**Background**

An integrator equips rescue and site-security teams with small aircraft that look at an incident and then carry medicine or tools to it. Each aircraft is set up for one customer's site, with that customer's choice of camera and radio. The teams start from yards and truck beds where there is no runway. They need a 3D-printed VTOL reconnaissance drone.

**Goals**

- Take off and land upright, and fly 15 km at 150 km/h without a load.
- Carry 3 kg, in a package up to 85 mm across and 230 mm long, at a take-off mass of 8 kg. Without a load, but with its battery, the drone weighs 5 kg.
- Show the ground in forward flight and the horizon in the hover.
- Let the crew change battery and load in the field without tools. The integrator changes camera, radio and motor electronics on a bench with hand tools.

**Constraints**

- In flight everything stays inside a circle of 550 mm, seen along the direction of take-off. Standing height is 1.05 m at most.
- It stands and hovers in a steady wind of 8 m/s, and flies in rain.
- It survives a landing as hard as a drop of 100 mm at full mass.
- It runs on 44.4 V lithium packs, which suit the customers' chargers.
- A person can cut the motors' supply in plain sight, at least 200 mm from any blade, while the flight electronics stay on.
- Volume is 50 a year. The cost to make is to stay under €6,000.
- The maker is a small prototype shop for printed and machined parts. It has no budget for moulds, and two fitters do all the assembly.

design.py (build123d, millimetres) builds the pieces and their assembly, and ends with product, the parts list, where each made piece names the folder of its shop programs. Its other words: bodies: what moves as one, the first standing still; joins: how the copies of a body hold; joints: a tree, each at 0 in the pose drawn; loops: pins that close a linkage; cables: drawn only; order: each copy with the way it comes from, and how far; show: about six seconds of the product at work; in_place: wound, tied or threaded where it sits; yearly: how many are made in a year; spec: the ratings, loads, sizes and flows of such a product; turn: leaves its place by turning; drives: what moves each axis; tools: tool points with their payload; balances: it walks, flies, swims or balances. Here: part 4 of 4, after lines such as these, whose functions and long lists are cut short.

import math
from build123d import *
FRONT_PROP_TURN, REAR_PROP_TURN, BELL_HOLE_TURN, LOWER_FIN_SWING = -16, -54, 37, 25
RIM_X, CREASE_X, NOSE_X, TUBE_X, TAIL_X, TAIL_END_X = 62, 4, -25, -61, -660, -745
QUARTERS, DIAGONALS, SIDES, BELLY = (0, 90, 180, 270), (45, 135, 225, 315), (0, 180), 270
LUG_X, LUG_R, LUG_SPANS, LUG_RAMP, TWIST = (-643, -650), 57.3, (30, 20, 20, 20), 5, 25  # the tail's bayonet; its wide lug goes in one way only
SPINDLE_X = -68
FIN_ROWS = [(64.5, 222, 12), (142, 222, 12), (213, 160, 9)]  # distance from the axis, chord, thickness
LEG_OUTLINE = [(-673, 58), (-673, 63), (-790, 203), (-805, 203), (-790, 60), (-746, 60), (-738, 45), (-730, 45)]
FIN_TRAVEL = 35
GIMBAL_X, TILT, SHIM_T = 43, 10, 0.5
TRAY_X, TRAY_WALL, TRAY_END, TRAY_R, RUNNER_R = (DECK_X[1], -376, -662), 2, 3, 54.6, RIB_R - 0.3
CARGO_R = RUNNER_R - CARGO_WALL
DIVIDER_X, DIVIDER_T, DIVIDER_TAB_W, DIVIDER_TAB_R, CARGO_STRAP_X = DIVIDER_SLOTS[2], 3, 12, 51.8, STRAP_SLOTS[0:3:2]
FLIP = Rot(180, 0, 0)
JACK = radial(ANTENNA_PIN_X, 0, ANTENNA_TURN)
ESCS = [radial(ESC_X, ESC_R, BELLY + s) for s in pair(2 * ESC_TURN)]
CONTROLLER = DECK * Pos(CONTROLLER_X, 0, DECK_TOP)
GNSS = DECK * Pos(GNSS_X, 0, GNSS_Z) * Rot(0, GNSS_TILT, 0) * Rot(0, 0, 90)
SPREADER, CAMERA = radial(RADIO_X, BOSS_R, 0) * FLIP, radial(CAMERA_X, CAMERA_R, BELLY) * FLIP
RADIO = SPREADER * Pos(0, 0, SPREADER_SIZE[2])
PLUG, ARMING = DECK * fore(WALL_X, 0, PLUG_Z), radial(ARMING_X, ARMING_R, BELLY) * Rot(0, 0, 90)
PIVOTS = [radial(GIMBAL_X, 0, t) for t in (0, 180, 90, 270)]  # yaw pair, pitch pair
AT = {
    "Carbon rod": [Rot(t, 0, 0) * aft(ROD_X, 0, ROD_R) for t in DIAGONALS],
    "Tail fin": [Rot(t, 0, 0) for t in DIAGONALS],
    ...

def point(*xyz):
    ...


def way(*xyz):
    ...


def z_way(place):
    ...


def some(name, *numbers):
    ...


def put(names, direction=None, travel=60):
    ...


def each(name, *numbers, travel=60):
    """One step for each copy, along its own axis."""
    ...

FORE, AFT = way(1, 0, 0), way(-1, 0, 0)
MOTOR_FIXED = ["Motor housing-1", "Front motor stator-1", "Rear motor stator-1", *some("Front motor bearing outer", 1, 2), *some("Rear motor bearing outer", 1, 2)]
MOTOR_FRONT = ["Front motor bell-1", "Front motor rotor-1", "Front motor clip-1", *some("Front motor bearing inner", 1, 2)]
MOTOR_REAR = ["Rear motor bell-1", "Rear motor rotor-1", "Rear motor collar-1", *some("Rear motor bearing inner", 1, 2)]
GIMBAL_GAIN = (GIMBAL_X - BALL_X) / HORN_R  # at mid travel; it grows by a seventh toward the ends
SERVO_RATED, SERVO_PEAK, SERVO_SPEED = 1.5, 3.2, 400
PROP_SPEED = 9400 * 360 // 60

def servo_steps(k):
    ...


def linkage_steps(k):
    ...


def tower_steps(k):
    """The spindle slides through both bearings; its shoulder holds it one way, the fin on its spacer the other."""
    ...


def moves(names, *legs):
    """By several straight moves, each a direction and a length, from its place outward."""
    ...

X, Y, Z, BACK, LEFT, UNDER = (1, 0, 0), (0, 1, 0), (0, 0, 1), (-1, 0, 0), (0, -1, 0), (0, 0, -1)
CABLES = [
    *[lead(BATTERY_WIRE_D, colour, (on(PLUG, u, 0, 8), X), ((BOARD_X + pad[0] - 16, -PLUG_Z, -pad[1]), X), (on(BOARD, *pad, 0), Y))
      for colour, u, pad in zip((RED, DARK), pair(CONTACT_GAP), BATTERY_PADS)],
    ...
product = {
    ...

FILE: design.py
    "drives": [
        {"joint": "rear propeller", "by": ["Front motor stator-1", "Front motor rotor-1"], "rated": 1.4, "peak": 2.2, "speed": PROP_SPEED},
        {"joint": "front propeller", "by": ["Rear motor stator-1", "Rear motor rotor-1"], "rated": 1.3, "peak": 2.2, "speed": PROP_SPEED},
        *[{"joint": name, "by": [f"Servo case-{k}", f"Servo output-{k}"], "rated": round(SERVO_RATED * gain, 1), "peak": round(SERVO_PEAK * gain, 1), "speed": round(SERVO_SPEED / gain)}
          for k, name, gain in ((1, "head yaw", GIMBAL_GAIN), (2, "head pitch", GIMBAL_GAIN), (3, "upper fin", 1), (4, "lower fin", 1))],
    ],
    "tools": [{"on": "Cargo tray-1", "at": point((TRAY_X[1] - TRAY_END + DIVIDER_X) / 2, 0, 1 - CARGO_R), "payload_kg": 3}],
    "balances": True,  # it flies
    "cables": CABLES,
    "order": [
        put("Body tube-1"), *[moves(some("Carbon rod", k + 1), (z_way(Rot(t, 0, 0) * FLIP), 12), (AFT, 580)) for k, t in enumerate(DIAGONALS)],
        *each("Lock insert"), put("Camera window-1", way(*Y), 20),
        {"group": "avionics", "steps": [
            put("Avionics tray-1"), *each("Tray insert"), put("Camera-1", z_way(CAMERA), 25), *each("Camera screw"),
            put("Battery plug-1", FORE, 160), *each("Plug screw", 1, 2, travel=160), put("Signal plug-1", AFT, 100), *each("Plug screw", 3, 4, travel=100),
            moves(["Power board-1"], (way(*Y), 4), (FORE, 140)), *each("Board screw"), put("Arming socket-1", z_way(ARMING)), *each("Plug screw", 5, 6),
            put("Satellite receiver-1", z_way(GNSS)), *each("Module screw", 1, 2), *each("Damper"), put("Flight controller-1", z_way(CONTROLLER)), *each("Damper screw")]},
        {"group": "core", "steps": [
            put("Servo frame-1"), *each("Frame insert"), put("Antenna jack-1", z_way(JACK), 30),
            *[step for k in (1, 2) for step in (*servo_steps(k + 2), *each("Drive dog", k), *each("Dog screw", k))],
            put("@avionics", AFT, 100), *each("Deck screw", travel=120), put("Heat spreader-1", z_way(SPREADER), 25), put("Radio-1", z_way(RADIO), 25), *each("Module screw", 3, 4)]},
        {"group": "ring", "steps": [put("Gimbal ring-1"), *[put([f"Pivot bearing outer-{k + 1}", f"Pivot bearing inner-{k + 1}"], z_way(p), 20) for k, p in enumerate(PIVOTS)]]},
        *[{"group": f"block {k}", "steps": [put(f"Pivot block-{k}"), put(f"Pivot pin-{k}", z_way(PIVOTS[k - 1] * FLIP), 20)]} for k in (1, 2)],
        {"group": "gimbal", "steps": [
            put("Motor cup-1"), put(MOTOR_FIXED + MOTOR_FRONT + MOTOR_REAR, FORE), *each("Motor screw"), put("@ring", AFT), *each("Shoulder screw"),
            *each("Pivot shim"), *[put(f"@block {k}", z_way(PIVOTS[k - 1]), 20) for k in (1, 2)]]},
        {"group": "servo deck", "steps": [put("Head bulkhead-1"), put("Airspeed sensor-1", AFT), *each("Sensor screw"), *linkage_steps(1), *linkage_steps(2)]},
        # gimbal and servos are linked in the open, and go into the nose as one
        {"group": "steering", "steps": [put("@gimbal"), put("@servo deck", AFT), put(some("Link screw", 3, 4), AFT, 50), put("Lead seal-1", AFT, 30)]},
        {"group": "nose", "steps": [
            put("Nose housing-1"), *each("Nose insert", travel=80), put("@steering", AFT, 240), *each("Block screw"), *each("Bulkhead screw", travel=90),
            put("Ribbed band-1", AFT, 80), put("Airspeed probe-1", way(*Z), 30)]},
        # nose and core are wired together on the bench, and go in and come out as one
        {"group": "front", "steps": [put("@core"), put("@nose", FORE, 80)]},
        put("@front", FORE, 260), *each("Skin screw"), *each("Nose screw"), put("Blade antenna-1", z_way(JACK)), *each("Antenna screw"),
        {"group": "hatch", "steps": [put("Service hatch-1"), *[put(f"Speed controller-{k + 1}", z_way(p * FLIP), 25) for k, p in enumerate(ESCS)], *each("Controller screw")]},
        put("@hatch", way(*Y)), *each("Hatch screw"),
        *tower_steps(1), *tower_steps(2),
        {"group": "divider", "steps": [put("Cargo divider-1"), put("Cargo pad-2", FORE, 20)]},
        *[{"group": f"stop {k}", "steps": [put(f"Stop screw-{k}"), put(f"Stop nut-{k}", FORE, 20)]} for k in (1, 2)],
        {"group": "cargo bay", "steps": [
            put("Cargo tray-1"), *each("Stop insert"), put("@stop 1", AFT), put("@stop 2", AFT), put("Service socket-1", AFT), put("Socket nut-1", FORE, 20), put("Compass-1", AFT)]},
        {"group": "drawer", "steps": [
            put("Battery tray-1"), put("Signal socket-1", FORE, 30), *each("Socket screw"), put("@cargo bay", AFT), *each("Tray screw", travel=20),
            put("Cargo pad-1", way(*Z), 100), put("@divider", way(*Z), 110), put("Battery-1", way(*Z), 90), {"put": some("Battery strap") + some("Cargo strap"), "in_place": "wound"}]},
        put("@drawer", AFT, 460),
        *[{"group": f"leg {k}", "steps": [put(f"Tail fin-{k}"), *each("Tab insert", 2 * k - 1, 2 * k)]} for k in (1, 2, 3, 4)],
        {"group": "tail", "steps": [put("Tail section-1"), *[put(f"@leg {k + 1}", z_way(p)) for k, p in enumerate(AT["Tail fin"])], *each("Tab screw")]},
        {**put("@tail", AFT), "turn": {"at": point(TAIL_X, 0, 0), "axis": FORE, "angle": -TWIST}}, *each("Thumb screw"),
        {"group": "hub 1", "steps": [put("Rear hub-1"), put(some("Drive pin", 1, 2), FORE, 20), put(some("Drive pin", 5, 6), AFT, 20)]},
        put("@hub 1", FORE, 80), put("Rear propeller-1", FORE), put(some("Rear nut", 1), FORE),
        {"group": "hub 2", "steps": [put("Front hub-1"), put(some("Drive pin", 3, 4), FORE, 20)]},
        put("@hub 2", FORE, 80), *each("Set screw"), put("Front propeller-1", FORE), put(some("Pointed nut", 1), FORE),
        put("Arming plug-1", z_way(ARMING)),
    ],
    "show": [
        {"move": {"front propeller": 360, "rear propeller": 360, "lower fin": -LOWER_FIN_SWING}, "seconds": 1, "steady": True},
        *[{"move": {"front propeller": 360 + 540 * k, "rear propeller": 360 + 540 * k, "head pitch": pitch, "head yaw": yaw, "upper fin": upper, "lower fin": lower - LOWER_FIN_SWING}, "seconds": 1, "steady": True}
          for k, (pitch, yaw, upper, lower) in enumerate([(TILT, 0, 20, 20), (0, TILT, FIN_TRAVEL, -FIN_TRAVEL), (-TILT, 0, -20, -20), (0, -TILT, -FIN_TRAVEL, FIN_TRAVEL), (0, 0, 0, 0)], 1)],
    ],
    # It has no wing, and flies nose up on propellers, tube and fins together. Without cargo its centre of mass lies at -248: 150 km/h at 15 degrees, on 2,300 W.
    # With cargo it lies at -327: 120 km/h at 44 degrees with the fins swung 30, on 2,450 W, and 150 km/h for a dash at 33 degrees, on 3,450 W.
    "spec": {"grams": 5000, "volts": 44.4, "watts": 2400, "run_hours": 0.1, "use": "outdoor", "loads": [
        {"on": "Tail fin-1", "newtons": 550, "way": FORE, "at": point(*(AT["Tail fin"][0] * Pos(LEG_OUTLINE[3][0] + 3, 0, LEG_OUTLINE[3][1] - 3)).position)},  # a drop of 100 at full mass
        {"on": "Forward fin-1", "newtons": 45, "way": way(*Y), "at": point(SPINDLE_X - 20, 0, FIN_ROWS[1][0])},  # full swing at 150 km/h
        {"on": "Cargo divider-1", "newtons": 825, "way": AFT, "at": point(DIVIDER_X, 0, 0)},  # the cargo in that drop, 28 g
        {"on": "Battery tray-1", "newtons": 413, "way": AFT, "at": point(TRAY_X[1] + TRAY_END, 0, 0)}]},  # and the battery
}
